**Background**

An integrator is building a line for a spark plug maker and needs a spark plug thread finishing machine. Plugs arrive without a sealing washer and with an unset gap. This work is now done on separate hand fixtures. The integrator supplies the washer bowl, the sorting conveyor, the fence and the stop at the loading place.

**Goals**

- Finish 1,000 plugs an hour with one operator, who loads by hand, standing, at 800 to 1,000 mm above the floor.
- Fit one washer to each thread so that it cannot fall off.
- Bring the earth electrode to a known angle and set a 0.8 mm gap.
- Check every finished gap and signal the result to the conveyor.
- Oil the thread and unload every plug automatically.

**Constraints**

- Plug: M14 × 1.25, reach 19 mm, hexagon 20.8 mm, insulator 12.2 ±0.3 mm (ISO 28741), up to 70 g. Its height varies by ±0.35 mm and its incoming gap is up to 1.8 mm.
- Washer: 19.7 to 20.2 mm across, bore 14.2 mm, 1.5 to 2.2 mm thick.
- Floor space, without supply lines: 2,000 × 1,250 mm. The floor may be uneven by 10 mm.
- Mass: at most 800 kg, for the site's lifting gear.
- Supply: 230 V single phase, 1.5 kW; air at 5 bar.
- Indoors, with oil mist in the air.
- On a stop or loss of air, raised tools must stay up and none may press. An open fence must prevent running.
- Volume: twelve machines a year. Aim for a making cost below €60,000 each.
- The maker is a small special-machine builder. It has no budget for casting patterns or moulds, and its deburring tumbler takes pieces up to 300 mm long.

**Design reasoning**

**Twenty-four places in a circle**

A thousand plugs an hour is one every 3.6 s. The work splits into eight stations: washer feed, pre-press, final press, electrode orienter, gap press, camera, oiler and unloader. All work at once, so the slowest sets the pace.

A straight conveyor is my first thought. With the spacing that the tools need, it has 22 positions at 92.7 mm. That is 1,950 mm between the end centres, and the end turns take it past the 2,000 mm limit. A dial closes the same row on itself. I put 24 nests on a 355 mm radius, thread up. Twelve nests would serve the stations, but would leave the operator three open nests instead of six and double the indexing step. Six nests at 3 s each give an 18 s buffer.

The dial is 6061, 770 mm across and 15 mm thick. Its top is at 900 mm: table 650, indexer 200, hub 35, dial 15.

The punches clear the thread by only 0.2 mm all round. A geared servo with 3 arcminutes of backlash would move a nest by 0.31 mm, so I buy a globoidal cam indexer, which locks in its dwell. The dial with nests and plugs has about 2 kg m² of inertia. Turning 15° in 0.5 s on a smooth cam curve peaks near 5.8 rad/s², or 12 N m. The drive is rated at 60 N m. Its 250 W brake motor runs from a single-phase inverter.

**Keeping the press force out of the dial**

The final press must lock the washer on. Three wedge teeth push its inner edge under the thread. They are 1.7 mm wide with a footprint of 5.9 mm², and at about 560 MPa they need 3.3 kN. A 100 mm cylinder at 5 bar gives 3,927 N, which leaves 16% for seal friction. Teeth 2 mm wide would need 3.9 kN and leave almost nothing. An 80 mm cylinder gives 2.5 kN, enough for only 4.5 mm² of tooth.

At 355 mm radius, 3.9 kN would tilt the indexer with 1,390 N m. I estimate that it can take about 370, to be confirmed by its supplier. A bigger indexer costs money and still leaves the thin dial bending. So each of the three presses gets a fixed anvil, shimmed to 0.1 mm below the passing nests. The dial gives by 0.1 mm, the nest lands, and the force returns through the press's own frame.

The final press's C-frame is S235 plate, welded because a casting would need a pattern. The 20 mm bed, screwed on below, is its most stressed plate. Even without help from its risers, it sees 3,927 N × 121 mm = 475 N m at the front foot screws. Across 102 mm of net width that is 70 MPa, under a third of yield. But the load returns over 1,000 times an hour, so the tapped holes and the frame's welds still need a fatigue calculation before release. The rail seat is milled after welding.

Before this, the pre-press seats the washer flat with a plain punch. Its two 25 mm bores give 490 N. Punches and nests are hardened O1; the anvils are case-hardened.

**One washer at a time**

A bought vibrating feeder brings the washers to a channel, where a shuttle pushes a row of six toward the placer. Their diameters can add up to 3 mm of difference, so a rigid pusher would jam or fall short. Mine is sprung, with 7 mm of float.

The first washer rests on two ledges. A hollow 13.7 mm pilot comes down through its 14.2 mm bore, passes over the electrode and seats on the thread's chamfer. A small gripper then opens the ledges and the washer slides down the pilot. Dropping it freely would be cheaper, but the projecting electrode could catch it. Tracks, ledges and pilot are hardened 420 stainless.

**Electrode angle and gap**

A soft O-ring in each nest centres the insulator and brakes it. The orienter's cup turns over the plug until its pin catches the electrode and carries it to a fixed angle. Even 12 N of ring friction at 6.1 mm radius is only 0.07 N m, against 0.5 N m at the spindle. If the pin lands on the electrode, the cup rides up on its cross pin.

For the gap I weigh a servo that bends and measures against a gauge blade. The blade is cheaper: 0.8 mm spring steel, slid into the gap before a punch bends the electrode onto it. The 50 mm cylinder gives 880 N, too much for a plug, so the punch is sprung. The spring is about 18.6 N/mm and preloaded by 8 mm, which gives 149 N. A stroke nut takes the rest. Two nests later a bought camera checks the gap without touching the electrode.

The blade works from inside the nest circle, so that tooling needs a still floor. An inner disc runs 2 mm above the dial on a 40 mm post, which passes through the indexer's 44.5 mm bore.

**Oiling and unloading**

A turning felt ring wipes oil onto the thread. A keeper on the inner disc stops the hexagon from turning and strips the plug as the felt rises. It also carries the oil nozzle.

Two grippers take two plugs at every second step and travel 200 mm along the front. Their gantry stands on a shelf in front of the table. A table deep enough to carry it would be about 40 kg heavier.

A plug left in its nest would block the operator or go round for a second washer. So a light sensor on the inner disc looks between the last unloading nest and the first open one. If a plug passes there, the dial stays at its next stop, where the operator can take the plug out.

**Plates, edges and the trial assembly**

The table is 1,800 × 960 mm S235, ground to 24 mm, and weighs about 325 kg. A 40 mm plate would add 217 kg and break the mass limit. It stands on six welded tube legs with levelling feet.

At twelve machines a year, laser-cut plates with milled seats, turned pieces and sawn bar need no special tooling. Small plates go through the tumbler; longer ones have their rims chamfered on the mill. Cylinders, guides, bearings, motors and controls are bought.

I set each press, placer, orienter and oiler to a master plug at a trial assembly, then ream its base's dowel holes together with the table. This avoids tight positions on separate pieces, but those bases belong to their own machine.

**Air, wires and stopping**

Air cylinders make the tool strokes, because servo axes would cost more. Pilot checks on the raising side hold tools up when air is lost, while the pressing side vents. The safety relay drops the contactor, valves and air supply. It also takes the line's fence through a socket; unplugged, nothing runs.

Controls hang under the table behind a gasketed cover against oil mist. Lines rise through grommets at the stations. Those for the inner tooling cross above the plugs along two tie arms, and the oil line comes down from the oiler's shelf, so nothing on the dial is wired.

**Assembly and service**

The frame comes first, then controls, table, indexer, dial and inner tooling. Press beds slide under the dial's rim. Stations are built on the bench, dowelled and screwed down; feeder, camera, oiler and gantry follow. Bleed buttons release air trapped behind the pilot checks. Shims and stroke nuts remain adjustable.

**Check against the brief**

- Rate: met on paper. Cycles of 2.8 and 3.2 s alternate, so 1,200 an hour if the operator keeps up.
- Loading height: met, 900 mm in a range of 800 to 1,000 mm.
- Floor space: met, 1,815 × 1,091 mm over buttons and shelf, within 2,000 × 1,250 mm.
- Uneven floor: met. The feet can extend 8 mm with a full lock nut, and shorten much further, so 8 mm out at the low feet and 2 mm in at the high ones level 10 mm.
- Mass: about 650 kg by estimate, to be weighed.
- Electrical supply: met. Motor, feeder and 24 V supply add up to 520 W before losses, against 1.5 kW.
- Air: not shown to be enough. 5 bar gives 3.9 kN at the final press and the staking teeth need 3.3 kN. Seal friction commonly takes 5 to 10%. At 10%, 3.5 kN is left, only about 7% above a need that rests on my 560 MPa. I have to measure the staking force on real washers; if it is higher, the press needs a larger cylinder and its frame a new calculation.
- Captive washer: to be tested at 5 bar before release, because the cylinder's own friction isn't known and teeth of 1.7 mm push in less of the washer's edge than wider ones.
- Electrode angle and 0.8 mm gap: to be tested, including spring-back. The blade is as thick as the gap, so it must be made thinner by whatever the electrode springs back.
- Gap check and signal: camera and socket provided, to be tested on real plugs.
- Oiling: to be tested.
- Unloading every plug: missed at the worst case. Two jaws at 30 N on an oily thread pull about 6 to 9 N, while a nest can hold with 12 N. Plugs with thick insulators may stay behind; the light sensor then stops the dial, and the operator has to take them out. Before release, the grippers must press with 100 N a jaw, which pulls 2 × 100 N × 0.1 = 20 N. Such grippers are larger and heavier, so the pick plate and lift have to be worked out again and tried on the tightest plug. The model still has the 30 N grippers with their present pick plate and lift.
- Stop, fence and loss of air: provided in the circuits, to be tested.
- Oil mist: gasket, sealed entries and filtered vents fitted, to be tested. The vents are the weak spot: their G3 mats stop coarse dust, but not fine mist. They need oil-mist filters, or must be closed once the heat under the cover is worked out.
- Cost: not costed; bought parts and working hours have yet to be added up against €60,000. The fixed anvils, air axes, gauge blade and untooled plate work serve it.

The nests are pressed in, so a plug with another insulator diameter needs another set and a slow changeover.

design.py (build123d, millimetres) builds the pieces and their assembly, and ends with product, the parts list, where each made piece names the folder of its shop programs. Its other words: bodies: what moves as one, the first standing still; joins: how the copies of a body hold; joints: a tree, each at 0 in the pose drawn; holds_by: the pair that keeps a setting, or hand, or load; flexible: thin and springy; stops: copies that meet at the end of a range; couples: gears, screws, belts and cables; springs: their two ends; cables: drawn only; order: each copy with the way it comes from, and how far; show: about six seconds of the product at work; limbs: a latch, tab or flap that bends as part of its piece; yearly: how many are made in a year; spec: the ratings, loads, sizes and flows of such a product; drives: what moves each axis; tools: tool points with their payload; unit: two parts of one bought reducer or screw; tolerances: datums, sizes and fits that matter, by piece. Part 1 of 5:

FILE: design.py
"""Spark plug thread finishing machine: a dial of 24 nests and eight stations on a steel table."""

import math
from functools import cache

from build123d import *


UP, DOWN = (0, 0, 1), (0, 0, -1)
PLUS_X, MINUS_X, PLUS_Y, MINUS_Y = (1, 0, 0), (-1, 0, 0), (0, 1, 0), (0, -1, 0)
STANDING = (Align.CENTER, Align.CENTER, Align.MIN)
HANGING = (Align.CENTER, Align.CENTER, Align.MAX)
LEAD_IN = 0.5  # chamfer on bores, spigots and shaft ends
EDGE_BREAK = 0.3  # milled on the rims of the large plates, and left off the solids
PLAY = 0.05  # running clearance inside bought guides and cylinders

# ---------------------------------------------------------------- standard screws
# thread: pitch, clearance hole, cap head, key, counterbore
METRIC = {3: (0.5, 3.4, 5.5, 2.5, 6.5), 4: (0.7, 4.5, 7, 3, 8), 5: (0.8, 5.5, 8.5, 4, 10), 6: (1, 6.6, 10, 5, 11),
          8: (1.25, 9, 13, 6, 15), 10: (1.5, 11, 16, 8, 18), 12: (1.75, 13.5, 18, 10, 20), 16: (2, 17.5, 24, 14, 26)}
LENGTHS = (5, 6, 8, 10, 12, 16, 20, 25, 30, 35, 40, 45, 50, 55, 60, 65, 70, 80)
HEADS = {"cap": ("Cap screw M", "ISO4762 M"), "sunk": ("Cap screw M", "ISO4762 M"), "flat": ("Flat screw M", "ISO10642 M"),
         "button": ("Button screw M", "ISO7380 M"), "set": ("Set screw M", "ISO4026 M"), "dowel": ("Dowel ", "ISO2338 "),
         "diamond": ("Diamond pin ", "diamond locating pin ")}
# A diamond pin is pressed into its grip. Its head is smaller by the play and touches on two lands only, so it gives along x
DIAMOND_LAND, DIAMOND_FLANK, DIAMOND_PLAY, DIAMOND_TIGHT = 2, 30, {8: 0.03, 10: 0.15}, 0.02
# Its collar stops in a counterbore, where the located piece shuts it in: each is wider than the pin by so much, and so high
COLLAR, COLLAR_SEAT = (3, 3), (4, 3.2)
FLAT_HEAD = 2.24  # ISO 10642 head, in thread diameters
WASHERS = {5: (5.3, 10, 1), 6: (6.4, 12, 1.6), 8: (8.4, 16, 1.6)}  # ISO 7089, captive on the screws that stand in slots and wide holes
FASTENERS = []


class Blank:
    """The room that a piece fills in its station's frame. The piece's origin is the middle of its underside."""

    def __init__(self, frame, x, y, z):
        self.x, self.y, self.z = x, y, z
        self.size = (x[1] - x[0], y[1] - y[0], z[1] - z[0])
        self.mid = Vector(sum(x) / 2, sum(y) / 2, sum(z) / 2)
        self.origin = Vector(self.mid.X, self.mid.Y, z[0])
        self.place = frame * Pos(self.origin)

    def at(self, x, y, z):
        """A point of the station in the piece's own coordinates."""
        return Vector(x, y, z) - self.origin


class Screws:
    """Like screws or dowels that enter at points, run along way, pass through grip and hold in what lies behind it.
    Those on moving and shaking parts, piston rod ends and set screws go in with medium thread locker."""

    def __init__(self, d, head, frame, points, way, grip, engage=None, body="frame", sink_to_suit=False, sink=None):
        self.d, self.head, self.grip, self.body = d, head, grip, body
        self.pitch = METRIC[d][0]
        self.sink = sink or (d + 0.5 if head == "sunk" else 0)
        self.length = max(n for n in LENGTHS if n <= grip - self.sink + (engage or 2 * d) + 0.01)
        if sink_to_suit:
            self.sink = grip + engage - self.length
        self.reach = self.sink + self.length
        self.piece, self.bought = (f"{word}{d}x{self.length}" for word in HEADS[head])
        self.seats = [frame * Plane(point, z_dir=-Vector(way)).location for point in points]
        before = sum(len(other.seats) for other in FASTENERS if other.piece == self.piece)
        self.copies = [f"{self.piece}-{before + k + 1}" for k in range(len(points))]
        FASTENERS.append(self)


class Spring:
    """A coil spring with closed ends, as it is fitted."""

    def __init__(self, wire, outer, coils, free, fitted):
        self.wire, self.outer, self.coils, self.free, self.fitted = wire, outer, coils, free, fitted


def across(half, middle=0):
    return (middle - half, middle + half)


def grid(xs, ys, zs):
    """All points of the given x, y and z; each is one number or several."""
    xs, ys, zs = ([v] if isinstance(v, (int, float)) else v for v in (xs, ys, zs))
    return [(x, y, z) for x in xs for y in ys for z in zs]


def polar(radius, angle):
    return (radius * math.cos(math.radians(angle)), radius * math.sin(math.radians(angle)))


def ring(radius, count, z, start=0):
    return [(*polar(radius, start + k * 360 / count), z) for k in range(count)]


# ---------------------------------------------------------------- table and frame
FLOOR = Location()
TABLE_Z = 650
table = Blank(FLOOR, across(900), across(480), (626, TABLE_Z))  # 25 plate, ground on both faces
TABLE_CORNER = 30
LEG, LEG_WALL, LEG_R = 60, 4, 8
RAIL, RAIL_WALL, RAIL_R = 50, 4, 8
LEG_X, LEG_Y = (-800, 0, 800), across(380)
FOOT_Y, FOOT_D, FOOT_STUD, FOOT_H = 436, 80, 16, 160
foot_plate = Blank(FLOOR, across(38), (340, 460), (121, 137))
leg_cap = Blank(FLOOR, across(LEG / 2), across(LEG / 2), (610, table.z[0]))
LEG_L = leg_cap.z[0] - foot_plate.z[1]
LONG_RAIL_L, CROSS_RAIL_L = LEG_X[2] - LEG, 2 * LEG_Y[1] - LEG
RAIL_Z = (230, table.z[0] - RAIL / 2)
CROSS_RAIL_Z = (440, RAIL_Z[1])
GUSSET, GUSSET_T, GUSSET_CLIP = 50, 6, 6
LONG_RAILS = [Pos(point) for point in grid(across(LEG_X[2] / 2), LEG_Y[0], RAIL_Z)]
PANEL_RAILS = [Pos(point) for point in grid((LEG_X[2] / 2, -LEG_X[2] / 2), LEG_Y[1], RAIL_Z)]
CROSS_RAILS = [Pos(point) for point in grid(LEG_X, 0, CROSS_RAIL_Z)]
BUTTON_RAIL = CROSS_RAILS.pop(1)
GUSSETS = [Pos(x + side * LEG / 2, y, RAIL_Z[0] + RAIL / 2) * Rot(0, 0, 90 - side * 90)
           for x, side in ((LEG_X[0], 1), (0, -1), (0, 1), (LEG_X[2], -1)) for y in LEG_Y]
FEET = [Pos(x, 0, 0) * Rot(0, 0, turn) for x in LEG_X for turn in (180, 0)]
table_screws = Screws(12, "flat", FLOOR, grid(LEG_X[::2], LEG_Y, TABLE_Z), DOWN, table.size[2], 16)

# ---------------------------------------------------------------- dial
CENTRE = Pos(-65, -172)
NESTS, NEST_R, FIRST_NEST = 24, 355, 7.5
STEP = 360 / NESTS
DIAL_Z, DIAL_T, DIAL_D = 900, 15, 770
NEST_HEAD, NEST_HEAD_H, NEST_D, NEST_L, NEST_TIGHT = 30, 5, 24, 55, 0.05
NEST_BORE = 12.7  # takes the insulator of ISO 28741, 12.2 +-0.3; plugs with the 10.5 insulator need a set of nests of their own
# A soft O-ring centres the insulator and brakes it with 3 to 12 N: the plug keeps the angle that the orienter gives it
RING_BORE, RING_CORD, RING_Z, RING_GROOVE = 11.5, 3, -10.5, 3.8
NEST_PLACES = [CENTRE * Rot(0, 0, FIRST_NEST + n * STEP) * Pos(NEST_R, 0, DIAL_Z) for n in range(NESTS)]
UNDERCUT_R, UNDERCUT_FLAT, UNDERCUT_L = 0.6, 1, 2.5  # at a shoulder that is hardened and ground
NEST = [(NEST_BORE / 2 + 1, 0), (NEST_HEAD / 2 - 0.1, 0), (NEST_HEAD / 2 - 0.1, -NEST_HEAD_H), ((NEST_D + NEST_TIGHT) / 2, -NEST_HEAD_H),
        ((NEST_D + NEST_TIGHT) / 2, -DIAL_T), (NEST_D / 2 - 1, -DIAL_T - 3), (NEST_D / 2 - 1, 1 - NEST_L), (NEST_D / 2 - 2, -NEST_L),
        (NEST_BORE / 2, -NEST_L), (NEST_BORE / 2, -1)]
# M14 x 1.25 plug, thread up in its nest: washer seat, end of the thread, finished gap and top of the earth electrode.
# Its height scatters by 0.35 either way, and it comes with a gap of up to 1.8
PLUG_SEAT, PLUG_END, PLUG_GAP, PLUG_TOP, PLUG_THREAD, PLUG_HEXAGON = 926, 945, (947.5, 948.3), 950, 14, 20.8
WASHER_D, WASHER_T = 20, 2  # 19.7 to 20.2 across, 1.5 to 2.2 thick, bore 14.2


def station(nest):
    """The frame of the station at that nest: x runs outward from the dial's centre, z up from the floor."""
    return CENTRE * Rot(0, 0, FIRST_NEST + nest * STEP)


PRE, PRESS, SENSE, GAP, CAMERA, OILER = (station(n) for n in (1, 2, 4, 6, 8, 10))
ORIENT = CENTRE * Pos(*polar(NEST_R, FIRST_NEST + 4 * STEP))

# Cam indexer and gear motor
CAM_Y, CAM_Z, CAM_SHAFT = 110, 735, 25
CAM = CENTRE * Plane((0, CAM_Y, CAM_Z), x_dir=PLUS_Y, z_dir=PLUS_X).location
INDEXER_BORE, FLANGE_Z, FLANGE_PILOT = 44.5, 850, 70
indexer_foot = Blank(CENTRE, across(130), (-120, 190), (TABLE_Z, 668))
indexer_screws = Screws(12, "cap", CENTRE, grid(across(116), (-104, 174), indexer_foot.z[1]), DOWN, 18, 17)
# A round dowel places the indexer, and a diamond pin, relieved toward it, only keeps it from turning
DOWEL_AT, DIAMOND_AT, PIN_SEAT = Vector(-116, 140), Vector(116, -70), 17
indexer_dowel = Screws(10, "dowel", CENTRE * Pos(DOWEL_AT), [(0, 0, indexer_foot.z[1])], DOWN, indexer_foot.size[2], PIN_SEAT)
indexer_pin = Screws(10, "diamond", CENTRE * Plane(DIAMOND_AT, x_dir=DOWEL_AT - DIAMOND_AT, z_dir=UP).location, [(0, 0, TABLE_Z - PIN_SEAT)], UP,
                     PIN_SEAT, indexer_foot.size[2])
reducer = Blank(CENTRE, (-210, -140), across(55, CAM_Y), (CAM_Z - 55, 812))
MOTOR_Z, MOTOR_D = CAM_Z + 40, 120
# The gear motor hangs on the cam shaft; only a torque arm with a rubber bush ties it to the table
ARM_HUB, ARM_BORE, ARM_EYE_D, ARM_EYE, ARM_BUSH = 100, 62, 40, (210, 697), (8.2, 22, 12)
torque_arm = Blank(CENTRE, (reducer.x[0] - 8, reducer.x[0]), (CAM_Y - ARM_HUB / 2, ARM_EYE[0] + ARM_EYE_D / 2), (ARM_EYE[1] - ARM_EYE_D / 2, CAM_Z + ARM_HUB / 2))
ARM_BUSH_PLACE = CENTRE * Plane((torque_arm.mid.X - ARM_BUSH[2] / 2, *ARM_EYE), z_dir=PLUS_X).location
torque_post = Blank(CENTRE, across(12, torque_arm.mid.X - ARM_BUSH[2] / 2 - 12), across(24, ARM_EYE[0]), (TABLE_Z, 712))
torque_arm_screws = Screws(6, "cap", CAM, ring(40, 4, torque_arm.x[0], 45), UP, torque_arm.size[0])
torque_post_screws = Screws(6, "sunk", CENTRE, grid(torque_post.mid.X, across(15, ARM_EYE[0]), torque_post.z[1]), DOWN, torque_post.size[2])
torque_pin = Screws(8, "cap", ARM_BUSH_PLACE, [(0, 0, ARM_BUSH[2])], DOWN, ARM_BUSH[2], 13)

# Hub and centre post
HUB_D, HUB_PILOT, HUB_BORE, HUB_H, HUB_PILOT_H = 200, 130, 50, DIAL_Z - DIAL_T - FLANGE_Z, 4
HUB_PLACE, DIAL_PLACE = CENTRE * Pos(0, 0, FLANGE_Z), CENTRE * Pos(0, 0, DIAL_Z - DIAL_T)
HUB = [(FLANGE_PILOT / 2 + LEAD_IN, 0), (HUB_D / 2 - 1, 0), (HUB_D / 2, 1), (HUB_D / 2, HUB_H), (HUB_PILOT / 2 - 0.06, HUB_H),
       (HUB_PILOT / 2 - 0.06, HUB_H + HUB_PILOT_H - 1), (HUB_PILOT / 2 - 1, HUB_H + HUB_PILOT_H), (HUB_BORE / 2, HUB_H + HUB_PILOT_H),
       (HUB_BORE / 2, 6), (FLANGE_PILOT / 2, 6), (FLANGE_PILOT / 2, LEAD_IN)]
hub_screws = Screws(8, "sunk", CENTRE, ring(50, 6, FLANGE_Z + HUB_H + HUB_PILOT_H), DOWN, HUB_H + HUB_PILOT_H, 10, "dial")
hub_pin = Screws(8, "diamond", CENTRE * Rot(0, 0, 30), ring(50, 1, FLANGE_Z + 20), DOWN, 20, 10, "dial")  # relieved toward the pilot
dial_screws = Screws(8, "flat", CENTRE, ring(83, 6, DIAL_Z), DOWN, DIAL_T, body="dial")
dial_dowel = Screws(8, "dowel", CENTRE, ring(83, 1, DIAL_Z, 90), DOWN, DIAL_T, 15, "dial")
DISC_Z, DISC_R, CHORD = (DIAL_Z + 2, DIAL_Z + 13), 325, 215
DISC_PLACE = GAP * Pos(0, 0, DISC_Z[0])
post_flange = Blank(CENTRE, across(55), across(55), (DISC_Z[0] - 10, DISC_Z[0]))
centre_post = Blank(CENTRE, across(20), across(20), (TABLE_Z, post_flange.z[0]))
post_foot_screws = Screws(8, "cap", CENTRE, ring(12, 3, table.z[0]), UP, table.size[2])
post_head_screws = Screws(8, "flat", CENTRE, ring(12, 3, post_flange.z[1]), DOWN, 10)
disc_screws = Screws(4, "flat", CENTRE, ring(44, 8, post_flange.z[0]), UP, 10, 6)


# ---------------------------------------------------------------- bought guides and cylinders
class Guide:
    """A ball rail and its carriage. The rail's back is the plane x = 0, and it runs up from z = 0."""

    def __init__(self, rail, length, holes, screw, counterbore, height, block, pattern, tap, rest):
        self.rail, self.length, self.holes, self.screw, self.counterbore = rail, length, holes, screw, counterbore
        self.height, self.block, self.pattern, self.tap, self.rest = height, block, pattern, tap, rest

    def rail_screws(self, place):
        return Screws(self.screw, "sunk", place, grid(-self.rail[1], 0, self.holes), PLUS_X, self.rail[1], 2.5 * self.screw, sink=self.counterbore)

    def block_screws(self, place, grip, body):
        points = grid(-self.height - grip, across(self.pattern[0] / 2), across(self.pattern[1] / 2, self.rest))
        return Screws(self.tap, "sunk", place, points, PLUS_X, grip, self.tap + 0.5, body, sink_to_suit=True)


GUIDE_20 = Guide((20, 17.5), 280, (20, 80, 200, 260), 5, 8.5, 30, (44, 77), (32, 36), 5, 140)  # HGR20 with HGH20
GUIDE_15 = Guide((15, 10), 150, (15, 55, 135), 3, 4.5, 16, (32, 43), (25, 20), 3, 95)  # MGN15


class Slide:
    """A twin-piston slide table. Its back is the plane x = 0, its body stands on z = 0, and the table runs out downward."""

    def __init__(self, width, height, length, bore, stroke, end=12, table=12):
        self.width, self.height, self.length, self.bore, self.stroke, self.end = width, height, length, bore, stroke, end
        self.depth = height - table
        self.pistons = [(-self.depth / 2, side * (bore / 2 + 2)) for side in (-1, 1)]
        self.ports = [(x, y, length) for x, y in self.pistons], UP


PRE_SLIDE, BLADE_SLIDE, LIFT_SLIDE = Slide(62, 62, 138, 25, 40), Slide(82, 58, 64, 16, 20, 10), Slide(50, 42, 166, 16, 60)


class Compact:
    """A square air cylinder that hangs under a plate and pushes through a floating joint. Its top face is z = 0.
    The nut on its rear rod cuts the piston's full stroke down to the stroke that is set; the rod's thread runs on below the nut."""

    def __init__(self, bore, square, length, full, stroke, rod, overhang, thread, pattern, tap, plate, tail, joint):
        self.bore, self.square, self.length, self.full, self.stroke, self.rod = bore, square, length, full, stroke, rod
        self.thread, self.pattern, self.tap, self.plate, self.tail = thread, pattern, tap, plate, tail
        self.joint_d, self.joint_l, self.joint_flats, self.joint_grip = joint
        self.lock = thread / 2  # the thin nut that locks the joint, ISO 4035
        self.nut_z, self.shoulder = plate + stroke, -length - overhang
        self.foot = self.shoulder - FREE_THREAD - self.lock - self.joint_l
        self.tip = self.shoulder - FREE_THREAD - self.lock - self.joint_grip
        self.ports = grid(square / 2, 0, (-14, 14 - length)), PLUS_X

    def screws(self, place, head="sunk"):
        return Screws(self.tap, head, place, grid(across(self.pattern / 2), across(self.pattern / 2), self.plate), DOWN, self.plate)


FREE_THREAD, PISTON_Z = 4, (-34, -18)  # between a rod's shoulder and its lock nut; the piston when it is up
COMPACT_50 = Compact(50, 62, 130, 35, 30, 16, 18, 12, 48, 6, 15, 62, (30, 28, 18, 10))
COMPACT_32 = Compact(32, 44, 90, 50, 47, 16, 4, 8, 34, 5, 12, 31, (22, 22, 13, 8))
NUT_D, NUT_H, NUT_LOCK = 42, 20, (12, 18, 6)
LIGHT_SPRING, GAP_SPRING = Spring(0.6, 8, 6, 23, 17), Spring(2.2, 15, 6, 35, 27)  # 3 N and 150 N as fitted

# ---------------------------------------------------------------- washer feed
TRACK_Y, TRACK_HALF, GROOVE, TRACK_Z, FLOOR_Z, COVER_T = -94, 25, WASHER_D + 0.6, (974, 989), 986.5, 3
COVER_Z = (TRACK_Z[1], TRACK_Z[1] + COVER_T)
DROP_X, DROP_Y = polar(NEST_R, FIRST_NEST)
DROP_D, FEED_STROKE, SHUTTLE_STROKE, SHUTTLE_Z = 21, 0.4, 45, 1000
PEDESTAL_Y = across(38, TRACK_Y)
pedestal_base = Blank(CENTRE, (450, 740), PEDESTAL_Y, (TABLE_Z, 660))
pedestal_walls = [Blank(CENTRE, across(6, x), PEDESTAL_Y, (660, 815)) for x in (496, 699)]
pedestal_top = Blank(CENTRE, (487, 708), PEDESTAL_Y, (815, 825))
WALL_X = [wall.mid.X for wall in pedestal_walls]
pedestal_screws = Screws(8, "cap", CENTRE, grid((466, 724), across(24, TRACK_Y), pedestal_base.z[1]), DOWN, 10)
wall_foot_screws = Screws(6, "flat", CENTRE, grid(WALL_X, across(26, TRACK_Y), TABLE_Z), UP, 10)
wall_head_screws = Screws(6, "flat", CENTRE, grid(WALL_X, across(26, TRACK_Y), pedestal_top.z[1]), DOWN, 10)
feeder = Blank(CENTRE, (510, 690), across(28, TRACK_Y), (pedestal_top.z[1], TRACK_Z[0]))
SPRING_X, SPRING_LEAN = (-76, 42), 15  # leaf spring packs
SPRING_HEADS = [x + 75 * math.tan(math.radians(SPRING_LEAN)) for x in SPRING_X]
feeder_screws = Screws(6, "cap", CENTRE, grid((545, 655), across(18, TRACK_Y), pedestal_top.z[0]), UP, 10)
track = Blank(CENTRE, (480, 725), across(TRACK_HALF, TRACK_Y), TRACK_Z)
bridge_track = Blank(CENTRE, (DROP_X + 18, 478), track.y, TRACK_Z)
STRIP_Y = (TRACK_Y + 5, TRACK_Y + TRACK_HALF)
track_cover = Blank(CENTRE, track.x, STRIP_Y, COVER_Z)
bridge_cover = Blank(CENTRE, bridge_track.x, STRIP_Y, COVER_Z)
STRIPS = ((sum(STRIP_Y) / 2, 0), (2 * TRACK_Y - sum(STRIP_Y) / 2, 180))
TRACK_SCREW_Y = across(17.5, TRACK_Y)
track_screws = Screws(4, "cap", CENTRE, grid(across(52, track.mid.X), TRACK_SCREW_Y, COVER_Z[1]), DOWN, 18, 12, "track")
track_end_screws = Screws(4, "cap", CENTRE, grid(across(108, track.mid.X), TRACK_SCREW_Y, COVER_Z[1]), DOWN, COVER_T, 7, "track")
bridge_screws = Screws(4, "cap", CENTRE, grid(across(34, bridge_track.mid.X), TRACK_SCREW_Y, COVER_Z[1]), DOWN, 18)
channel = Blank(CENTRE, across(18, DROP_X), (-187, 35), TRACK_Z)
channel_cover = Blank(CENTRE, channel.x, (-113, 63), COVER_Z)
channel_screws = Screws(3, "cap", CENTRE, grid(across(14, DROP_X), (-109, -58, 22), COVER_Z[1]), DOWN, 18, 7)
# The gate: two flat ledges go on from the groove's floor and carry the first washer against a stop pin.
# A small gripper draws them aside once the pilot stands on the plug, and the washer slides down it
DROP = CENTRE * Pos(DROP_X, DROP_Y, TRACK_Z[0])
GATE_STROKE, GATE_X, GATE_JAW, GATE_TAB_Z, LEDGE_REACH, LEDGE_PLAY = 3, 14.5, 7, (1, 7), 2, 0.1
gate = Blank(DROP, across(24), (20, 40), (0, 20))
ledge = Blank(DROP, (GROOVE / 2 - LEDGE_REACH, 19), across(11), (GATE_TAB_Z[1], TRACK_Z[1] - TRACK_Z[0] - 2 * LEDGE_PLAY))
LEDGE_STEP = (GROOVE / 2 + LEDGE_PLAY, 0, FLOOR_Z - TRACK_Z[0] - LEDGE_PLAY)
GATE_JAWS = [DROP * Pos(side * GATE_X, 0, 0) for side in (1, -1)]
LEDGES = [DROP * Rot(0, 0, turn) * Pos(ledge.origin) for turn in (0, 180)]
gate_screws = Screws(3, "cap", DROP, grid(across(13), 35, gate.z[1]), DOWN, gate.size[2])
ledge_screws = [Screws(3, "flat", jaw, grid(0, across(5), ledge.z[1]), DOWN, ledge.size[2], 5, f"gate {k + 1}") for k, jaw in enumerate(GATE_JAWS)]
washer_stop = Screws(3, "dowel", CENTRE, [(DROP_X, DROP_Y + WASHER_D / 2 + 1.5, COVER_Z[1])], DOWN, COVER_T, 3)
# The pusher is sprung on a shoulder screw: it presses the row of six washers against the stop pin with 4 to 6 N, whatever their sizes add up to
pusher = Blank(CENTRE, across(WASHER_D / 2 + 0.1, DROP_X), (-177, -104.5), (FLOOR_Z, 1008))
PUSHER_T, PUSHER_LUG, PUSHER_FLOAT, PUSHER_BORE, SPRING_ROOM = 2.3, 18, 7, 6.3, 8.5
SHOULDER_SCREW = (6, 5, 9.5)  # ISO 7379: shoulder, thread and its length
shuttle_bracket = Blank(CENTRE, channel.x, (channel.y[0] - 16, channel.y[0]), (962, 1014))
shuttle_bracket_screws = Screws(4, "cap", CENTRE, grid(across(11, DROP_X), shuttle_bracket.y[0], 968), PLUS_Y, shuttle_bracket.size[1], 10)
SHUTTLE = CENTRE * Plane((DROP_X, shuttle_bracket.y[0], SHUTTLE_Z), x_dir=DOWN, z_dir=PLUS_Y).location
SHUTTLE_BORE, SHUTTLE_CAP, SHUTTLE_L, SHUTTLE_NOSE = 20, 34, 84, 16
SHUTTLE_ROD, SHUTTLE_ROD_D = pusher.y[0] - PUSHER_FLOAT - WASHERS[5][2] - shuttle_bracket.y[0], 8
SHUTTLE_END = SHUTTLE * Pos(0, 0, SHUTTLE_ROD + WASHERS[5][2])

placer_base = Blank(CENTRE, (468, 560), (-50, 58), (TABLE_Z, 660))
placer_stand = Blank(CENTRE, (475, 495), placer_base.y, (660, 962))
deck = Blank(CENTRE, (channel.x[0], placer_stand.x[1]), (channel.y[0], 86), (placer_stand.z[1], TRACK_Z[0]))
DECK = [(deck.x[0], deck.y[0]), (channel.x[1], deck.y[0]), (channel.x[1], track.y[0]), (bridge_track.x[1], track.y[0]),
        (bridge_track.x[1], -64), (deck.x[1], -64), (deck.x[1], placer_stand.y[1]), (468, placer_stand.y[1]), (468, -16), (422, -16),
        (422, track.y[1]), (channel.x[1], track.y[1]), (channel.x[1], deck.y[1]), (deck.x[0], deck.y[1])]
placer_base_screws = Screws(8, "cap", CENTRE, grid((512, 546), (-36, 44), placer_base.z[1]), DOWN, 10)
placer_dowels = Screws(8, "dowel", CENTRE, grid(529, (-36, 44), placer_base.z[1]), DOWN, 10, 15)
placer_stand_screws = Screws(8, "flat", CENTRE, grid(placer_stand.mid.X, (-28, 36), TABLE_Z), UP, 10)
deck_screws = Screws(6, "flat", CENTRE, grid(placer_stand.mid.X, (-36, 2, 40), deck.z[1]), DOWN, 12, 15)
slider = Blank(CENTRE, across(10, placer_stand.x[0] - GUIDE_15.height - 10), (-58, 44), (815, 1044))
PLACER_CYLINDER = CENTRE * Pos(slider.mid.X, -44, deck.z[0]) * Rot(0, 0, 180)
SLIDER_Y, SLIDER_FOOT = 8, deck.z[0] + COMPACT_32.foot
SLIDER = [(slider.y[0], slider.z[0]), (slider.y[1], slider.z[0]), (slider.y[1], slider.z[1]), (SLIDER_Y, slider.z[1]),
          (SLIDER_Y, SLIDER_FOOT), (slider.y[0], SLIDER_FOOT)]
PLACER_GUIDE = CENTRE * Pos(placer_stand.x[0], (SLIDER_Y + slider.y[1]) / 2, 810)
placer_cylinder_screws = COMPACT_32.screws(PLACER_CYLINDER, "flat")
placer_rail_screws = GUIDE_15.rail_screws(PLACER_GUIDE)
slider_screws = GUIDE_15.block_screws(PLACER_GUIDE, slider.size[0], "placer")
placer_arm = Blank(CENTRE, (DROP_X - 13, 464), (-10, DROP_Y + 13), (slider.z[1], slider.z[1] + 12))
PLACER_ARM = [(placer_arm.x[0], DROP_Y - 13), (410, DROP_Y - 13), (410, placer_arm.y[0]), (placer_arm.x[1], placer_arm.y[0]),
              (placer_arm.x[1], placer_arm.y[1]), (placer_arm.x[0], placer_arm.y[1])]
placer_arm_screws = Screws(5, "sunk", CENTRE, grid(slider.mid.X, (16, 36), placer_arm.z[1]), DOWN, 12, body="placer")
PIN_PLACE = CENTRE * Pos(DROP_X, DROP_Y, placer_arm.z[0])
# A hollow pilot is sprung on the pin. It passes through the washer, goes over the earth electrode and seats on the thread's chamfer
PIN_D, PIN_L, PILOT_D, PILOT_MOUTH, PILOT_ROOM, PILOT_SPARE, PILOT_FLOAT, PILOT_PIN_Z = 9, 25, 13.7, 12.7, 9, 2, 4, -14
PILOT_PLACE = PIN_PLACE * Pos(0, 0, -PILOT_FLOAT)
PILOT_L, PILOT_SEAT = PILOT_PLACE.position.Z - COMPACT_32.stroke - PLUG_END + PILOT_SPARE, PILOT_FLOAT - PIN_L - LIGHT_SPRING.fitted
PLACER_PIN = [(0, 0), (PIN_D / 2 - 0.02, 0), (PIN_D / 2 - 0.02, LEAD_IN - PIN_L), (PIN_D / 2 - LEAD_IN, -PIN_L), (0, -PIN_L)]
PILOT = [(0, PILOT_ROOM - PILOT_L), (PILOT_MOUTH / 2, PILOT_ROOM - PILOT_L), (PILOT_MOUTH / 2, -PILOT_L), (PILOT_D / 2 - 0.3, -PILOT_L),
         (PILOT_D / 2, 0.6 - PILOT_L), (PILOT_D / 2, 0), (PIN_D / 2 + LEAD_IN, 0), (PIN_D / 2, -LEAD_IN), (PIN_D / 2, PILOT_SEAT), (0, PILOT_SEAT)]
PIN_SLOT = 3.1  # for a cross pin of 3
pilot_pin = Screws(3, "dowel", PILOT_PLACE, [(-6, 0, PILOT_PIN_Z)], PLUS_X, 1.5, 10.5, "placer")
placer_pin_screw = Screws(5, "sunk", CENTRE, [(DROP_X, DROP_Y, placer_arm.z[1])], DOWN, 12, body="placer")

# ---------------------------------------------------------------- presses
BED_Z, BED_NOSE, NOSE_HALF, ANVIL_D = (792, 812), 333, 22, 36
ANVIL_GAP, SHIM_T = 0.1, 2  # the nests pass just above the anvils; a laminated shim of 3 is peeled to set the gap
ANVIL_H = DIAL_Z - NEST_L - ANVIL_GAP - SHIM_T - BED_Z[1]
ANVIL = [(0, 0), (ANVIL_D / 2 - LEAD_IN, 0), (ANVIL_D / 2, LEAD_IN), (ANVIL_D / 2, ANVIL_H - 1), (ANVIL_D / 2 - 3, ANVIL_H), (0, ANVIL_H)]
SHIMS = [frame * Pos(NEST_R, 0, BED_Z[1]) for frame in (PRE, PRESS, GAP)]
ANVILS = [shim * Pos(0, 0, SHIM_T) for shim in SHIMS]
anvil_screws = [Screws(8, "sunk", shim, [(0, 0, BED_Z[0] - BED_Z[1])], UP, 20 + SHIM_T, 14) for shim in SHIMS]
PRESS_STROKE, PUNCH_L, PUNCH_D, PUNCH_BORE, SHANK, SHANK_L = 40, 48, 24, 14.4, 16, 18
PRESS_SPARE = 3  # stroke that is left when a punch meets the washer, so the piston's force goes into the washer
PUNCH_Z = PLUG_SEAT + WASHER_T - PRESS_SPARE + PRESS_STROKE + PUNCH_L
SHANK_END = [(SHANK / 2 - 0.02, 0), (SHANK / 2 - 0.02, SHANK_L - 1), (SHANK / 2 - 1, SHANK_L), (0, SHANK_L)]
PUNCH = [(0, 28 - PUNCH_L), (PUNCH_BORE / 2, 28 - PUNCH_L), (PUNCH_BORE / 2, 1 - PUNCH_L), (PUNCH_BORE / 2 + 1, -PUNCH_L),
         (PUNCH_D / 2 - 2, -PUNCH_L), (PUNCH_D / 2, 6 - PUNCH_L), (PUNCH_D / 2, 0), *SHANK_END]
# The final press stakes the washer: three wedge teeth, 5.9 mm2 in all, sink in at 560 MPa until the flat bears,
# and push its inner edge 0.4 inward, under the thread
TEETH, TOOTH_W, TOOTH_H, TOOTH_TIP, TOOTH_ROOT = 3, 1.7, 0.6, (8, 8.2), 8.55
STAKING_PUNCH = [*PUNCH[:2], (PUNCH_BORE / 2, TOOTH_TIP[0] - PUNCH_BORE / 2 - TOOTH_H - PUNCH_L), *[(r, -PUNCH_L - TOOTH_H) for r in TOOTH_TIP],
                 (TOOTH_ROOT, -PUNCH_L), *PUNCH[4:]]


def shank_screw(frame, z, body):
    """The set screw that bears on a punch's shank from the side of the dial's centre."""
    return Screws(6, "set", frame, [(NEST_R - SHANK / 2 - 10 + 0.02, 0, z + SHANK_L / 2)], PLUS_X, 0, 10, body)


pre_base = Blank(PRE, (400, 550), across(36), (TABLE_Z, 662))
pre_risers = [Blank(PRE, across(7.5, r), across(34), (662, BED_Z[0])) for r in (434.5, 499.5)]
pre_bed = Blank(PRE, (BED_NOSE, 521), across(36), BED_Z)
pre_column = Blank(PRE, (405, 420), across(34), (BED_Z[1], 1195))
pre_rib = Blank(PRE, (420, 490), across(6), (BED_Z[1], 1035))
PRE_RIB = [(420, BED_Z[1]), (490, BED_Z[1]), (490, 824), (428, 1035), (420, 1035)]
PRE_RISER_R = [riser.mid.X for riser in pre_risers]
pre_base_screws = Screws(8, "cap", PRE, grid((413, 533), across(22), pre_base.z[1]), DOWN, 12)
pre_dowels = Screws(8, "dowel", PRE, grid((413, 533), 0, pre_base.z[1]), DOWN, 12, 13)
pre_riser_screws = Screws(6, "flat", PRE, grid(PRE_RISER_R, across(22), TABLE_Z), UP, 12, 13)
pre_bed_screws = Screws(6, "sunk", PRE, grid(PRE_RISER_R, across(22), BED_Z[1]), DOWN, 20)
pre_column_screws = Screws(6, "sunk", PRE, grid(pre_column.mid.X, across(20), BED_Z[0]), UP, 20)
pre_rib_foot_screw = Screws(6, "sunk", PRE, [(462, 0, BED_Z[0])], UP, 20)
pre_riser_dowels = Screws(8, "dowel", PRE, grid(PRE_RISER_R, 0, TABLE_Z), UP, 12, 13)
pre_bed_dowels = Screws(8, "dowel", PRE, grid(PRE_RISER_R, 11, BED_Z[1]), DOWN, 20, 10)
pre_column_dowels = Screws(8, "dowel", PRE, grid(pre_column.mid.X, across(8), BED_Z[0]), UP, 20, 10)
pre_rib_screws = Screws(6, "flat", PRE, grid(pre_column.x[0], 0, (860, 950)), PLUS_X, 15)
punch_holder = Blank(PRE, (NEST_R - 18, NEST_R + 18), across(28), (PUNCH_Z, PUNCH_Z + 20))
PRE_SLIDE_PLACE = PRE * Pos(pre_column.x[0], 0, punch_holder.z[1] + PRE_SLIDE.end)
pre_slide_screws = Screws(6, "cap", PRE_SLIDE_PLACE, grid(15, across(20), (80, 124)), MINUS_X, 15)
punch_holder_screws = Screws(5, "cap", PRE, grid(NEST_R, across(20), PUNCH_Z), UP, 20, body="pre-press")
pre_shank_screw = shank_screw(PRE, PUNCH_Z, "pre-press")

press_base = Blank(PRESS, (400, 612), across(63), (TABLE_Z, 665))
press_risers = [Blank(PRESS, across(12.5, r), across(55), (665, BED_Z[0])) for r in (412.5, 567.5)]
press_bed = Blank(PRESS, (BED_NOSE, 580), across(63), BED_Z)
press_foot = Blank(PRESS, (415, 571), across(58), (BED_Z[1], 837))
press_column = Blank(PRESS, (425, 450), across(58), (837, 1255))
press_rib = Blank(PRESS, (450, 563), across(10), press_column.z)
press_head = Blank(PRESS, (298, 522), across(58), (1255, 1280))
PRESS_RIB = [(450, 837), (563, 837), (514, 1255), (450, 1255)]
PRESS_RISER_R = [riser.mid.X for riser in press_risers]
press_base_screws = Screws(8, "cap", PRESS, grid((445, 596), across(46), press_base.z[1]), DOWN, 15)
press_dowels = Screws(8, "dowel", PRESS, grid((445, 535), 0, press_base.z[1]), DOWN, 15, 15)
press_riser_screws = Screws(10, "flat", PRESS, grid(PRESS_RISER_R, across(36), TABLE_Z), UP, 15)
press_bed_screws = Screws(10, "sunk", PRESS, grid(PRESS_RISER_R, across(36), BED_Z[1]), DOWN, 20, 21)
press_foot_screws = Screws(12, "sunk", PRESS, grid((476, 540), across(38), press_foot.z[1]), DOWN, 25, 18)
press_riser_dowels = Screws(8, "dowel", PRESS, grid(PRESS_RISER_R, 0, TABLE_Z), UP, 15, 15)
press_bed_dowels = Screws(8, "dowel", PRESS, grid(PRESS_RISER_R, 16, BED_Z[1]), DOWN, 20, 10)
press_foot_dowels = Screws(8, "dowel", PRESS, grid(508, across(38), press_foot.z[1]), DOWN, 25, 15)
BIG_BORE, BIG_SQUARE, BIG_L, BIG_PATTERN, BIG_BOSS, BIG_ROD = 100, 110, 178, 89, 55, 25  # ISO 15552, bore 100
BIG_CYLINDER = PRESS * Pos(NEST_R, 0, press_head.z[1])
big_cylinder_screws = Screws(10, "cap", BIG_CYLINDER, grid(across(BIG_PATTERN / 2), across(BIG_PATTERN / 2), -25), UP, 25, 15)
RAIL_SEAT, SEAT_CORNER = (1, 24, GUIDE_20.length + 12), 6  # milled into the column after welding
ram = Blank(PRESS, (NEST_R - 20, press_column.x[0] + RAIL_SEAT[0] - GUIDE_20.height), across(25), (PUNCH_Z, PUNCH_Z + 120))
PRESS_GUIDE = PRESS * Pos(press_column.x[0] + RAIL_SEAT[0], 0, 925)
RAIL_SEAT_MID = press_column.at(ram.x[1] + GUIDE_20.height, 0, PRESS_GUIDE.position.Z + GUIDE_20.length / 2)
press_rail_screws = GUIDE_20.rail_screws(PRESS_GUIDE)
ram_screws = GUIDE_20.block_screws(PRESS_GUIDE, ram.size[0], "press")
press_shank_screw = shank_screw(PRESS, PUNCH_Z, "press")
JOINT_PLACE, JOINT_L, JOINT_STUD, JOINT_NUT, BIG_THREAD = PRESS * Pos(NEST_R, 0, ram.z[1]), 78, 20, 22, 40
BIG_ROD_END = ram.z[1] + JOINT_L - JOINT_NUT - press_head.z[1]

# ---------------------------------------------------------------- gap press and gauge blade
gap_base = Blank(GAP, (390, 560), across(110), (TABLE_Z, 665))
GAP_BASE = [(390, -110), (560, -110), (560, -25), (505, -25), (505, 110), (390, 110)]
gap_wall = Blank(GAP, (395, 410), across(95), (665, DIAL_Z))
gap_side = Blank(GAP, (320, 553), (-55, -40), (665, 1342))
GAP_SIDE = [(410, 665), (553, 665), (553, 1110), (412, 1250), (412, 1342), (320, 1342), (320, 995), (410, 995)]
GAP_AXIS = 365
SPARE_HOLE, SPARE_HOLES = 6, grid(across(22, GAP_AXIS), gap_side.y[0], (1015, 1055, 1095))  # tapped, on either side of the rail
gap_shelves = [Blank(GAP, across(45, GAP_AXIS), across(40), across(7.5, z)) for z in (1332.5, 1187.5)]
anvil_bracket = Blank(GAP, (BED_NOSE, gap_wall.x[0]), across(25), BED_Z)
gap_base_screws = Screws(8, "cap", GAP, grid((435, 485), (-88, 88), gap_base.z[1]), DOWN, 15)
gap_dowels = Screws(8, "dowel", GAP, grid(460, across(88), gap_base.z[1]), DOWN, 15, 15)
gap_foot_screws = Screws(6, "flat", GAP, grid(gap_wall.mid.X, (-75, 0, 75), TABLE_Z) + grid((445, 530), gap_side.mid.Y, TABLE_Z), UP, 15)
gap_wall_screws = Screws(6, "flat", GAP, grid(gap_wall.x[0], gap_side.mid.Y, (730, 860)), PLUS_X, 15)
anvil_bracket_screws = Screws(8, "cap", GAP, grid(gap_wall.x[1], across(14), anvil_bracket.mid.Z), MINUS_X, 15)
gap_shelf_screws = Screws(6, "flat", GAP, grid(across(35, GAP_AXIS), gap_side.y[0], [shelf.mid.Z for shelf in gap_shelves]), PLUS_Y, 15)
GAP_CYLINDER = GAP * Pos(GAP_AXIS, 0, gap_shelves[0].z[0])
gap_cylinder_screws = COMPACT_50.screws(GAP_CYLINDER)
GAP_RAM_TOP = gap_shelves[0].z[0] + COMPACT_50.foot
gap_ram = Blank(GAP, across(30, GAP_AXIS), (gap_side.y[1] + GUIDE_15.height, 20), (1025, GAP_RAM_TOP))
GAP_GUIDE = GAP * Pos(GAP_AXIS, gap_side.y[1], 995) * Rot(0, 0, -90)
gap_rail_screws = GUIDE_15.rail_screws(GAP_GUIDE)
gap_ram_screws = GUIDE_15.block_screws(GAP_GUIDE, gap_ram.size[1], "gap press")
# The punch is sprung in the ram. Its 150 N bend the earth electrode (100 N) down on the blade, and the blade on the centre electrode.
# The stroke nut then takes the cylinder's force, with the spring 1 shorter: a plug feels 180 N at most, whatever its height
GAP_SPARE, GAP_FLOAT, GAP_SHANK_L, GAP_PIN_Z = 1, 3, 24, 12
GAP_PUNCH_PLACE = GAP * Pos(NEST_R, 0, gap_ram.z[0] - GAP_FLOAT)
gap_pin = Screws(5, "dowel", GAP_PUNCH_PLACE, [(0, gap_ram.y[1], GAP_PIN_Z)], MINUS_Y, 12, 28, "gap press")
GAP_PUNCH_L = gap_ram.z[0] - GAP_FLOAT - COMPACT_50.stroke - PLUG_TOP + GAP_SPARE
GAP_PUNCH = [(0, -GAP_PUNCH_L), (3.5, -GAP_PUNCH_L), (4, LEAD_IN - GAP_PUNCH_L), (4, 10 - GAP_PUNCH_L), (11, 25 - GAP_PUNCH_L), (11, 0),
             SHANK_END[0], *[(r, z + GAP_SHANK_L - SHANK_L) for r, z in SHANK_END[1:]]]
tie_arms = [Blank(GAP, (238, 410), across(7.5, side * 102.5), (845, 1000)) for side in (1, -1)]
TIE_ARM = [(238, 960), (390, 960), (390, 845), (410, 845), (410, 1000), (238, 1000)]
tie_screws = [Screws(6, "cap", GAP, grid(gap_wall.mid.X - 1, side * 110, (857, 887)), (0, -side, 0), 15) for side in (1, -1)]
blade_base = Blank(GAP, (132, 266), across(85), (DISC_Z[1], DISC_Z[1] + 10))
BLADE_BASE = [(132, -70), (210, -70), (210, -85), (266, -85), (266, 85), (210, 85), (210, 70), (132, 70)]
blade_posts = [Blank(GAP, (213, 266), across(21, side * 64), (blade_base.z[1], 985)) for side in (1, -1)]
tie_bars = [Blank(GAP, (238, 266), across(35, side * 60), (975, 1000)) for side in (1, -1)]
blade_base_screws = Screws(5, "cap", GAP, grid((145, 195), across(58), blade_base.z[1]), DOWN, 10, 6)
sector_screws = Screws(6, "flat", GAP, grid((232, 254), across(14), blade_base.z[1]), DOWN, 10, 10)
blade_post_screws = Screws(6, "sunk", GAP, grid(225, (-74, -54, 54, 74), blade_posts[0].z[1]), DOWN, 62, 10)
tie_bar_screws = Screws(6, "sunk", GAP, grid(tie_bars[0].mid.X, across(64), tie_bars[0].z[1]), DOWN, 25)
tie_end_screws = [Screws(5, "cap", GAP, grid(across(7, tie_bars[0].mid.X), side * 110, tie_bars[0].mid.Z), (0, -side, 0), 15) for side in (1, -1)]
BLADE_SLIDE_PLACE = GAP * Plane((202, 0, blade_base.z[1]), x_dir=DOWN, z_dir=MINUS_X).location
blade_slide_screws = Screws(5, "flat", BLADE_SLIDE_PLACE, grid(10, across(32), (12, 52)), MINUS_X, 10)
blade_holder = Blank(GAP, (212, 305), across(20), (930, 975))
HOLDER_FLANGE, HOLDER_HOLE = 12, 6.6  # wide holes set the blade's height by 0.8 either way
# The blade is as thick as the gap and lies level with it. It is a leaf of 15 N/mm: its wedge nose rides up on a high centre electrode,
# and the punch carries it down to a low one
BLADE_Z, BLADE_NOSE, BLADE_BEVEL, BLADE_ROOT, BLADE_FLEX = PLUG_GAP, (0.5, 0.65), 12, blade_holder.x[1] + 8, 1.5
blade_holder_screws = Screws(5, "cap", GAP, grid(blade_holder.x[0] + HOLDER_FLANGE + WASHERS[5][2], across(12), 964), MINUS_X,
                             HOLDER_FLANGE + WASHERS[5][2], 8, "blade")
blade = Blank(GAP, (277, NEST_R + 4 - BLADE_SLIDE.stroke), across(14), BLADE_Z)
BLADE = [(277, -14), (305, -14), (325, -2), (blade.x[1], -2), (blade.x[1], 2), (325, 2), (305, 14), (277, 14)]
blade_clamp = Blank(GAP, (279, 303), across(14), (BLADE_Z[1], BLADE_Z[1] + 6))
blade_screws = Screws(4, "cap", GAP, grid(blade_clamp.mid.X, across(7), blade_clamp.z[1]), DOWN, 6.8, 10, "blade")
SECTOR_R, SECTOR_SPAN, GUIDE_R, GUIDE_T, GUIDE_SPAN = 338, (-36, 33.5), (324, 340), 8, (-26, 33.5)
GUIDE_PLACE = GAP * Pos(0, 0, DISC_Z[1])
guide_screws = Screws(4, "flat", GAP, [(*polar(331, a), DISC_Z[1] + GUIDE_T) for a in (-23, 4, 31)], DOWN, GUIDE_T)
blade_valve = Blank(GAP, (58, 88), (-34, 12), (DISC_Z[1], 940))
blade_valve_screws = Screws(3, "cap", GAP, grid(blade_valve.mid.X, across(18, blade_valve.mid.Y), DISC_Z[1] + 5), DOWN, 5, 5)

# ---------------------------------------------------------------- sensors and camera
sensor_stand = Blank(SENSE, (266, 320), across(16), (DISC_Z[1], 938))
sensor_bar = Blank(SENSE, (304, 320), across(38), (938, 958))
fibre_sensor = Blank(SENSE, (280, 304), across(14), (938, 958))
sensor_stand_screws = Screws(5, "sunk", SENSE, grid(273, across(8), sensor_stand.z[1]), DOWN, 25, 11)
sensor_bar_screws = Screws(4, "sunk", SENSE, grid(sensor_bar.mid.X, across(10), sensor_bar.z[1]), DOWN, 20, 10)
fibre_sensor_screws = Screws(3, "cap", SENSE, grid(fibre_sensor.mid.X, across(10), fibre_sensor.z[1]), DOWN, 20)
SIGHT = PRE * Pos(NEST_R, 0) * Rot(0, 0, -42)  # the probe looks along x at the washer under the pre-press
probe_stand = Blank(SIGHT, (-82, -62), across(20), (DISC_Z[1], 948))
PROBE_D, PROBE_Z, PROBE_OUT = 12, PLUG_SEAT + WASHER_T / 2, 28
# A second probe looks between the last unloading nest and the first open one, where only a plug that was left behind can pass
NEST_SIGHT = station(15.5) * Pos(NEST_R, 0)
PROBE, NEST_PROBE = (sight * Plane((probe_stand.x[1] + PROBE_OUT, 0, PROBE_Z), z_dir=MINUS_X).location for sight in (SIGHT, NEST_SIGHT))
probe_stand_screws, nest_stand_screws = (Screws(4, "cap", sight, grid(probe_stand.mid.X, across(14, probe_stand.mid.Y), probe_stand.z[1]), DOWN, 35, 5)
                                         for sight in (SIGHT, NEST_SIGHT))
camera_base = Blank(CAMERA, (544, 612), across(32), (TABLE_Z, 660))
camera_stand = Blank(CAMERA, (598, 610), across(32), (660, 840))
camera_rib = Blank(CAMERA, (560, 598), across(5), (660, 735))
CAMERA_RIB = [(560, 660), (598, 660), (598, 735), (592, 735), (560, 668)]
camera_seat = Blank(CAMERA, (556, 612), across(34), (840, 850))
camera = Blank(CAMERA, (556, 594), across(20), (850, 964))
CAMERA_SLOT = (7.5, 12)
camera_base_screws = Screws(6, "cap", CAMERA, grid(562, across(21), camera_base.z[1] + WASHERS[6][2]), DOWN, 10 + WASHERS[6][2], 14)
camera_foot_screws = Screws(5, "flat", CAMERA, grid(camera_stand.mid.X, across(20), TABLE_Z) + [(584, 0, TABLE_Z)], UP, 10)
camera_rib_screw = Screws(4, "cap", CAMERA, [(camera_stand.x[1], 0, 700)], MINUS_X, 12)
camera_seat_screws = Screws(5, "flat", CAMERA, grid(camera_stand.mid.X, across(26), camera_seat.z[1]), DOWN, 10)
camera_screws = Screws(4, "cap", CAMERA, grid(camera.mid.X, across(13), camera_seat.z[0]), UP, 10)

# ---------------------------------------------------------------- spindles of orienter and oiler; z = 0 is the carriage plate's top
SPINDLE_D, BEARING_D, BEARING_W, BEARING_Z, CARRIAGE_T = 8, 22, 7, (0, 38), 10  # 608 bearings
SPINDLE_R = SPINDLE_D / 2 + 0.003  # k5
SPINDLE = [(0, -50), (SPINDLE_D / 2 - LEAD_IN, -50), (SPINDLE_D / 2 - 0.02, LEAD_IN - 50), (SPINDLE_D / 2 - 0.02, -2), (SPINDLE_R, -1),
           (SPINDLE_R, BEARING_W), (5.5, BEARING_W), (5.5, BEARING_Z[1]), (SPINDLE_R, BEARING_Z[1]), (SPINDLE_R, 45 - LEAD_IN),
           (SPINDLE_D / 2 - LEAD_IN, 45), (0, 45)]
BLOCK, BEARING_RELIEF = (38, 32, 85), 18
SPACER_D = BEARING_D - 0.1  # between the outer rings
PULLEY_Z, PULLEY_D, PULLEY_HUB, BELT_Z, BELT_T = (-31, -12), 22, 8, (-21.5, -13.5), 1.5
MOTOR_PILOT, MOTOR_PATTERN = 38.1, 47.14  # NEMA 23 flange
MOTOR_HOLE, MOTOR_SHIFT = 5.5, 0.75  # the motor shifts in wide holes to tension its belt
CUP_BORE = [(SPINDLE_D / 2 + LEAD_IN, 0), (SPINDLE_D / 2, -LEAD_IN), (SPINDLE_D / 2, -19), (0, -19)]

class Head:
    """A spindle with its block, and its motor at a distance along x."""

    def __init__(self, name, place, distance, turn, cup_z):
        self.place, self.distance, self.motor = place, distance, place * Pos(distance, 0, 0)
        self.block = place * Rot(0, 0, turn)
        self.pulleys = [p * Pos(0, 0, PULLEY_Z[0]) for p in (self.place, self.motor)]
        self.bearings = [place * Pos(0, 0, z) for z in BEARING_Z]
        self.cup = place * Pos(0, 0, cup_z)
        self.block_screws = Screws(4, "flat", self.block, grid(across(14), across(11), -CARRIAGE_T), UP, CARRIAGE_T, 10, f"{name} carriage")
        self.motor_screws = Screws(4, "button", self.motor, grid(*[across(MOTOR_PATTERN / 2)] * 2, -CARRIAGE_T), UP, CARRIAGE_T, 6, f"{name} carriage")
        self.pulley_screws = [Screws(4, "set", p, [(0, SPINDLE_D / 2 + 5, PULLEY_HUB / 2)], MINUS_Y, 0, 5, f"{name} {shaft}")
                              for p, shaft in zip(self.pulleys, ("spindle", "rotor"))]


orienter_base = Blank(ORIENT, (-49, 52), (105, 205), (TABLE_Z, 665))
orienter_column = Blank(ORIENT, orienter_base.x, (145, 165), (665, 1100))
orienter_arm = Blank(ORIENT, (-49, -37), (-44, 145), (1030, 1100))
orienter_wall = Blank(ORIENT, across(37), (-44, -32), (1000, 1320))
orienter_top = Blank(ORIENT, across(37), (-44, 34), (1320, 1335))
orienter_base_screws = Screws(8, "cap", ORIENT, grid(across(36, orienter_base.mid.X), (120, 190), orienter_base.z[1]), DOWN, 15)
orienter_dowels = Screws(8, "dowel", ORIENT, grid(across(14, orienter_base.mid.X), 190, orienter_base.z[1]), DOWN, 15, 15)
orienter_column_screws = Screws(10, "flat", ORIENT, grid(across(30, orienter_base.mid.X), orienter_column.mid.Y, TABLE_Z), UP, 15)
orienter_arm_screws = Screws(6, "cap", ORIENT, grid(orienter_arm.mid.X, orienter_column.y[1], across(22, orienter_arm.mid.Z)), MINUS_Y, 20, 15)
orienter_wall_screws = Screws(5, "cap", ORIENT, grid(orienter_arm.x[0], orienter_wall.mid.Y, across(22, orienter_arm.mid.Z)), PLUS_X, 12, 13)
orienter_top_screws = Screws(6, "cap", ORIENT, grid((-12, 12), orienter_wall.mid.Y, orienter_top.z[1]), DOWN, 15, 15)
ORIENTER_CYLINDER = ORIENT * Pos(0, 0, orienter_top.z[0]) * Rot(0, 0, 180)
orienter_cylinder_screws = COMPACT_50.screws(ORIENTER_CYLINDER)
ORIENTER_Z = orienter_top.z[0] + COMPACT_50.foot - BLOCK[2]
orienter = Head("orienter", ORIENT * Pos(0, 0, ORIENTER_Z) * Rot(0, 0, 90), 100.5, -90, -38)
ORIENTER_GUIDE = ORIENT * Pos(0, orienter_wall.y[1], ORIENTER_Z - 30) * Rot(0, 0, -90)
orienter_rail_screws = GUIDE_15.rail_screws(ORIENTER_GUIDE)
orienter_block_screws = GUIDE_15.block_screws(ORIENTER_GUIDE, BLOCK[1], "orienter carriage")
ORIENTER_CARRIAGE = [(-17, -20), (40, -20), (66, -32), (132, -32), (132, 32), (66, 32), (40, 20), (-17, 20)]
# The dog cup hangs on a cross pin in a slot. If its dog comes down on the earth electrode, the cup rides up (4.4 on the highest
# plug with the widest gap), and drops as it turns on
DOG_CUP_L, DOG_ROOM, DOG_R, DOG_OUT, DOG_FLOAT, CROSS_PIN_Z = 43, 15, 4, 6, 6, -8
SIGHT_HOLE, SIGHT_Z = 4.5, -33  # the fibre sensor finds it when the cup is down: the spindle's zero
DOG_CUP = [(0, DOG_ROOM - DOG_CUP_L), (PUNCH_BORE / 2, DOG_ROOM - DOG_CUP_L), (PUNCH_BORE / 2, 1.5 - DOG_CUP_L), (PUNCH_BORE / 2 + 1.5, -DOG_CUP_L),
           (10.5, -DOG_CUP_L), (11, LEAD_IN - DOG_CUP_L), (11, -LEAD_IN), (10.5, 0), *CUP_BORE]
dog_pin = Screws(3, "dowel", orienter.cup, [(DOG_R, 0, DOG_ROOM - DOG_CUP_L - DOG_OUT)], UP, DOG_OUT, 6, "dog cup")
cross_pin = Screws(3, "dowel", orienter.cup, [(10, 0, CROSS_PIN_Z)], MINUS_X, 6, 14, "orienter spindle")

OILER_STROKE, OILER_Z, LIFT_R, LIFT_D, LIFT_L = 40, 1058, 476, 62, 135
oiler_sole = Blank(OILER, (394, 522), across(55), (TABLE_Z, 660))
oiler_base = Blank(OILER, (442, 535), across(46), (660, 675))
oiler_shelf = Blank(OILER, (269, 520), across(48), (985, 997))
OILER_POST_D, OILER_POST_R, OILER_POST_Y = 25, 502, across(30)
OILER_POST_L = oiler_shelf.z[0] - oiler_base.z[1]
OILER_POSTS = [OILER * Pos(OILER_POST_R, y, oiler_base.z[1]) for y in OILER_POST_Y]
oiler_sole_screws = Screws(8, "cap", OILER, grid(420, across(36), oiler_sole.z[1]), DOWN, 10)
oiler_base_screws = Screws(8, "cap", OILER, grid(460, across(32), oiler_base.z[1]) + [(512, 0, oiler_base.z[1])], DOWN, 25)
oiler_dowels = Screws(8, "dowel", OILER, grid(478, across(37), oiler_base.z[1]), DOWN, 25, 15)
oiler_foot_screws = Screws(10, "flat", OILER, grid(OILER_POST_R, OILER_POST_Y, oiler_base.z[0]), UP, 15)
WASHER = (10.5, 30, 2.5)
oiler_head_screws = Screws(10, "button", OILER, grid(OILER_POST_R, OILER_POST_Y, oiler_shelf.z[1] + WASHER[2]), DOWN, 12 + WASHER[2], 21)
oiler = Head("oiler", OILER * Pos(NEST_R, 0, OILER_Z), 52.5, 0, -33)
SPINDLE_HEADS = (orienter, oiler)
OILER_CARRIAGE = [(-21, -20), (0, -20), (18, -42), (100, -42), (152, -16), (152, 16), (100, 42), (18, 42), (0, 20), (-21, 20)]
OILER_WINDOW = (NEST_R + 24, 94, 42)
OILER_CYLINDER = OILER * Pos(LIFT_R, 0, OILER_Z)
oiler_cylinder_screws = Screws(5, "flat", OILER_CYLINDER, ring(22, 4, -CARRIAGE_T), UP, CARRIAGE_T, body="oiler carriage")
ROD_D, ROD_L, ROD_R, ROD_Y, BUSH_D, BUSH_L = 12, 90, 443, across(33), 21, 30
RODS = [OILER * Pos(ROD_R, y, OILER_Z - CARRIAGE_T - ROD_L) for y in ROD_Y]
BUSHES = [OILER * Pos(ROD_R, y, oiler_shelf.z[1]) for y in ROD_Y]
BUSH_FLANGE, BUSH_HOLES = (42, 27, 6), 32  # LMH12
bush_screws = [Screws(4, "button", bush, grid(across(BUSH_HOLES / 2), 0, BUSH_FLANGE[2]), DOWN, BUSH_FLANGE[2], 10) for bush in BUSHES]
rod_screws = Screws(5, "button", OILER, grid(ROD_R, ROD_Y, OILER_Z), DOWN, CARRIAGE_T, body="oiler carriage")
FELT_D, FELT_BORE, FELT_L, FELT_CUP_L, FELT_SEAT = 26, 13.8, 18, 45, 10  # when down, the felt ends 4 above the washer
felt_cup_screw = Screws(4, "set", oiler.cup, [(0, SPINDLE[2][0] + 6, -6)], MINUS_Y, 0, 6, "oiler spindle")
FELT_CUP = [(0, 15 - FELT_CUP_L), (8, 15 - FELT_CUP_L), (8, FELT_SEAT - FELT_CUP_L), (FELT_D / 2, FELT_SEAT - FELT_CUP_L),
            (FELT_D / 2, LEAD_IN - FELT_CUP_L), (FELT_D / 2 + LEAD_IN, -FELT_CUP_L), (16, -FELT_CUP_L), (16, -26), (11, -21), (11, -LEAD_IN), (10.5, 0), *CUP_BORE]
HOOD_T, HOOD_STEP = 2, (325, 960)  # the plugs pass under the step
hood_front = Blank(OILER, (oiler_shelf.x[0] - HOOD_T, oiler_shelf.x[0]), oiler_shelf.y, (932, oiler_shelf.z[1]))
hood_sides = [Blank(OILER, (hood_front.x[0], 425), across(HOOD_T / 2, side * (oiler_shelf.y[1] + HOOD_T / 2)), hood_front.z) for side in (1, -1)]
hood_screws = [Screws(4, "button", OILER, grid((302, 410), side * hood_sides[0].y[1], oiler_shelf.mid.Z), (0, -side, 0), HOOD_T, 9) for side in (1, -1)]
hood_front_screws = Screws(4, "button", OILER, grid(hood_front.x[0], (-36, 0, 36), oiler_shelf.mid.Z), PLUS_X, HOOD_T, 9)
oil_valve = Blank(OILER, (282, 322), across(30), (oiler_shelf.z[1], 1022))
oil_valve_screws = Screws(4, "cap", OILER, grid(across(13, oil_valve.mid.X), across(24), oil_valve.z[0] + 8), DOWN, 8)
OIL_WAY_R = 328
# The keeper stands on the inner disc. Its face turns a flat of the passing hexagon toward it and keeps the plug from spinning with the felt;
# its toe lies 1 over the washer and strips the plug from the felt. It carries the nozzle, which touches the felt when that is down
KEY_R, TOE_R, TOE_Z = NEST_R - PLUG_HEXAGON / 2 - 0.3, NEST_R - PLUG_THREAD / 2 - 0.7, across(1, PLUG_SEAT + WASHER_T + 2)
keeper = Blank(OILER, (296, TOE_R), across(24), (904, 941))
KEEPER_WALL, KEEPER_HEEL, KEEPER_FOOT, KEEPER_RAMP = (325, 335), DISC_R + 2, DISC_Z[1] + 10, ((341, keeper.y[1]), (TOE_R, 6))
KEEPER = [(keeper.x[0], DISC_Z[1]), (KEEPER_HEEL, DISC_Z[1]), (KEEPER_HEEL, keeper.z[0]), (KEY_R, keeper.z[0]), (KEY_R, TOE_Z[0]), (TOE_R, TOE_Z[0]),
          (TOE_R, TOE_Z[1]), (KEEPER_WALL[1], TOE_Z[1]), (KEEPER_WALL[1], keeper.z[1]), (KEEPER_WALL[0], keeper.z[1]), (KEEPER_WALL[0], KEEPER_FOOT),
          (keeper.x[0], KEEPER_FOOT)]
keeper_screws = Screws(5, "cap", OILER, grid(308, across(15), KEEPER_FOOT), DOWN, 10)
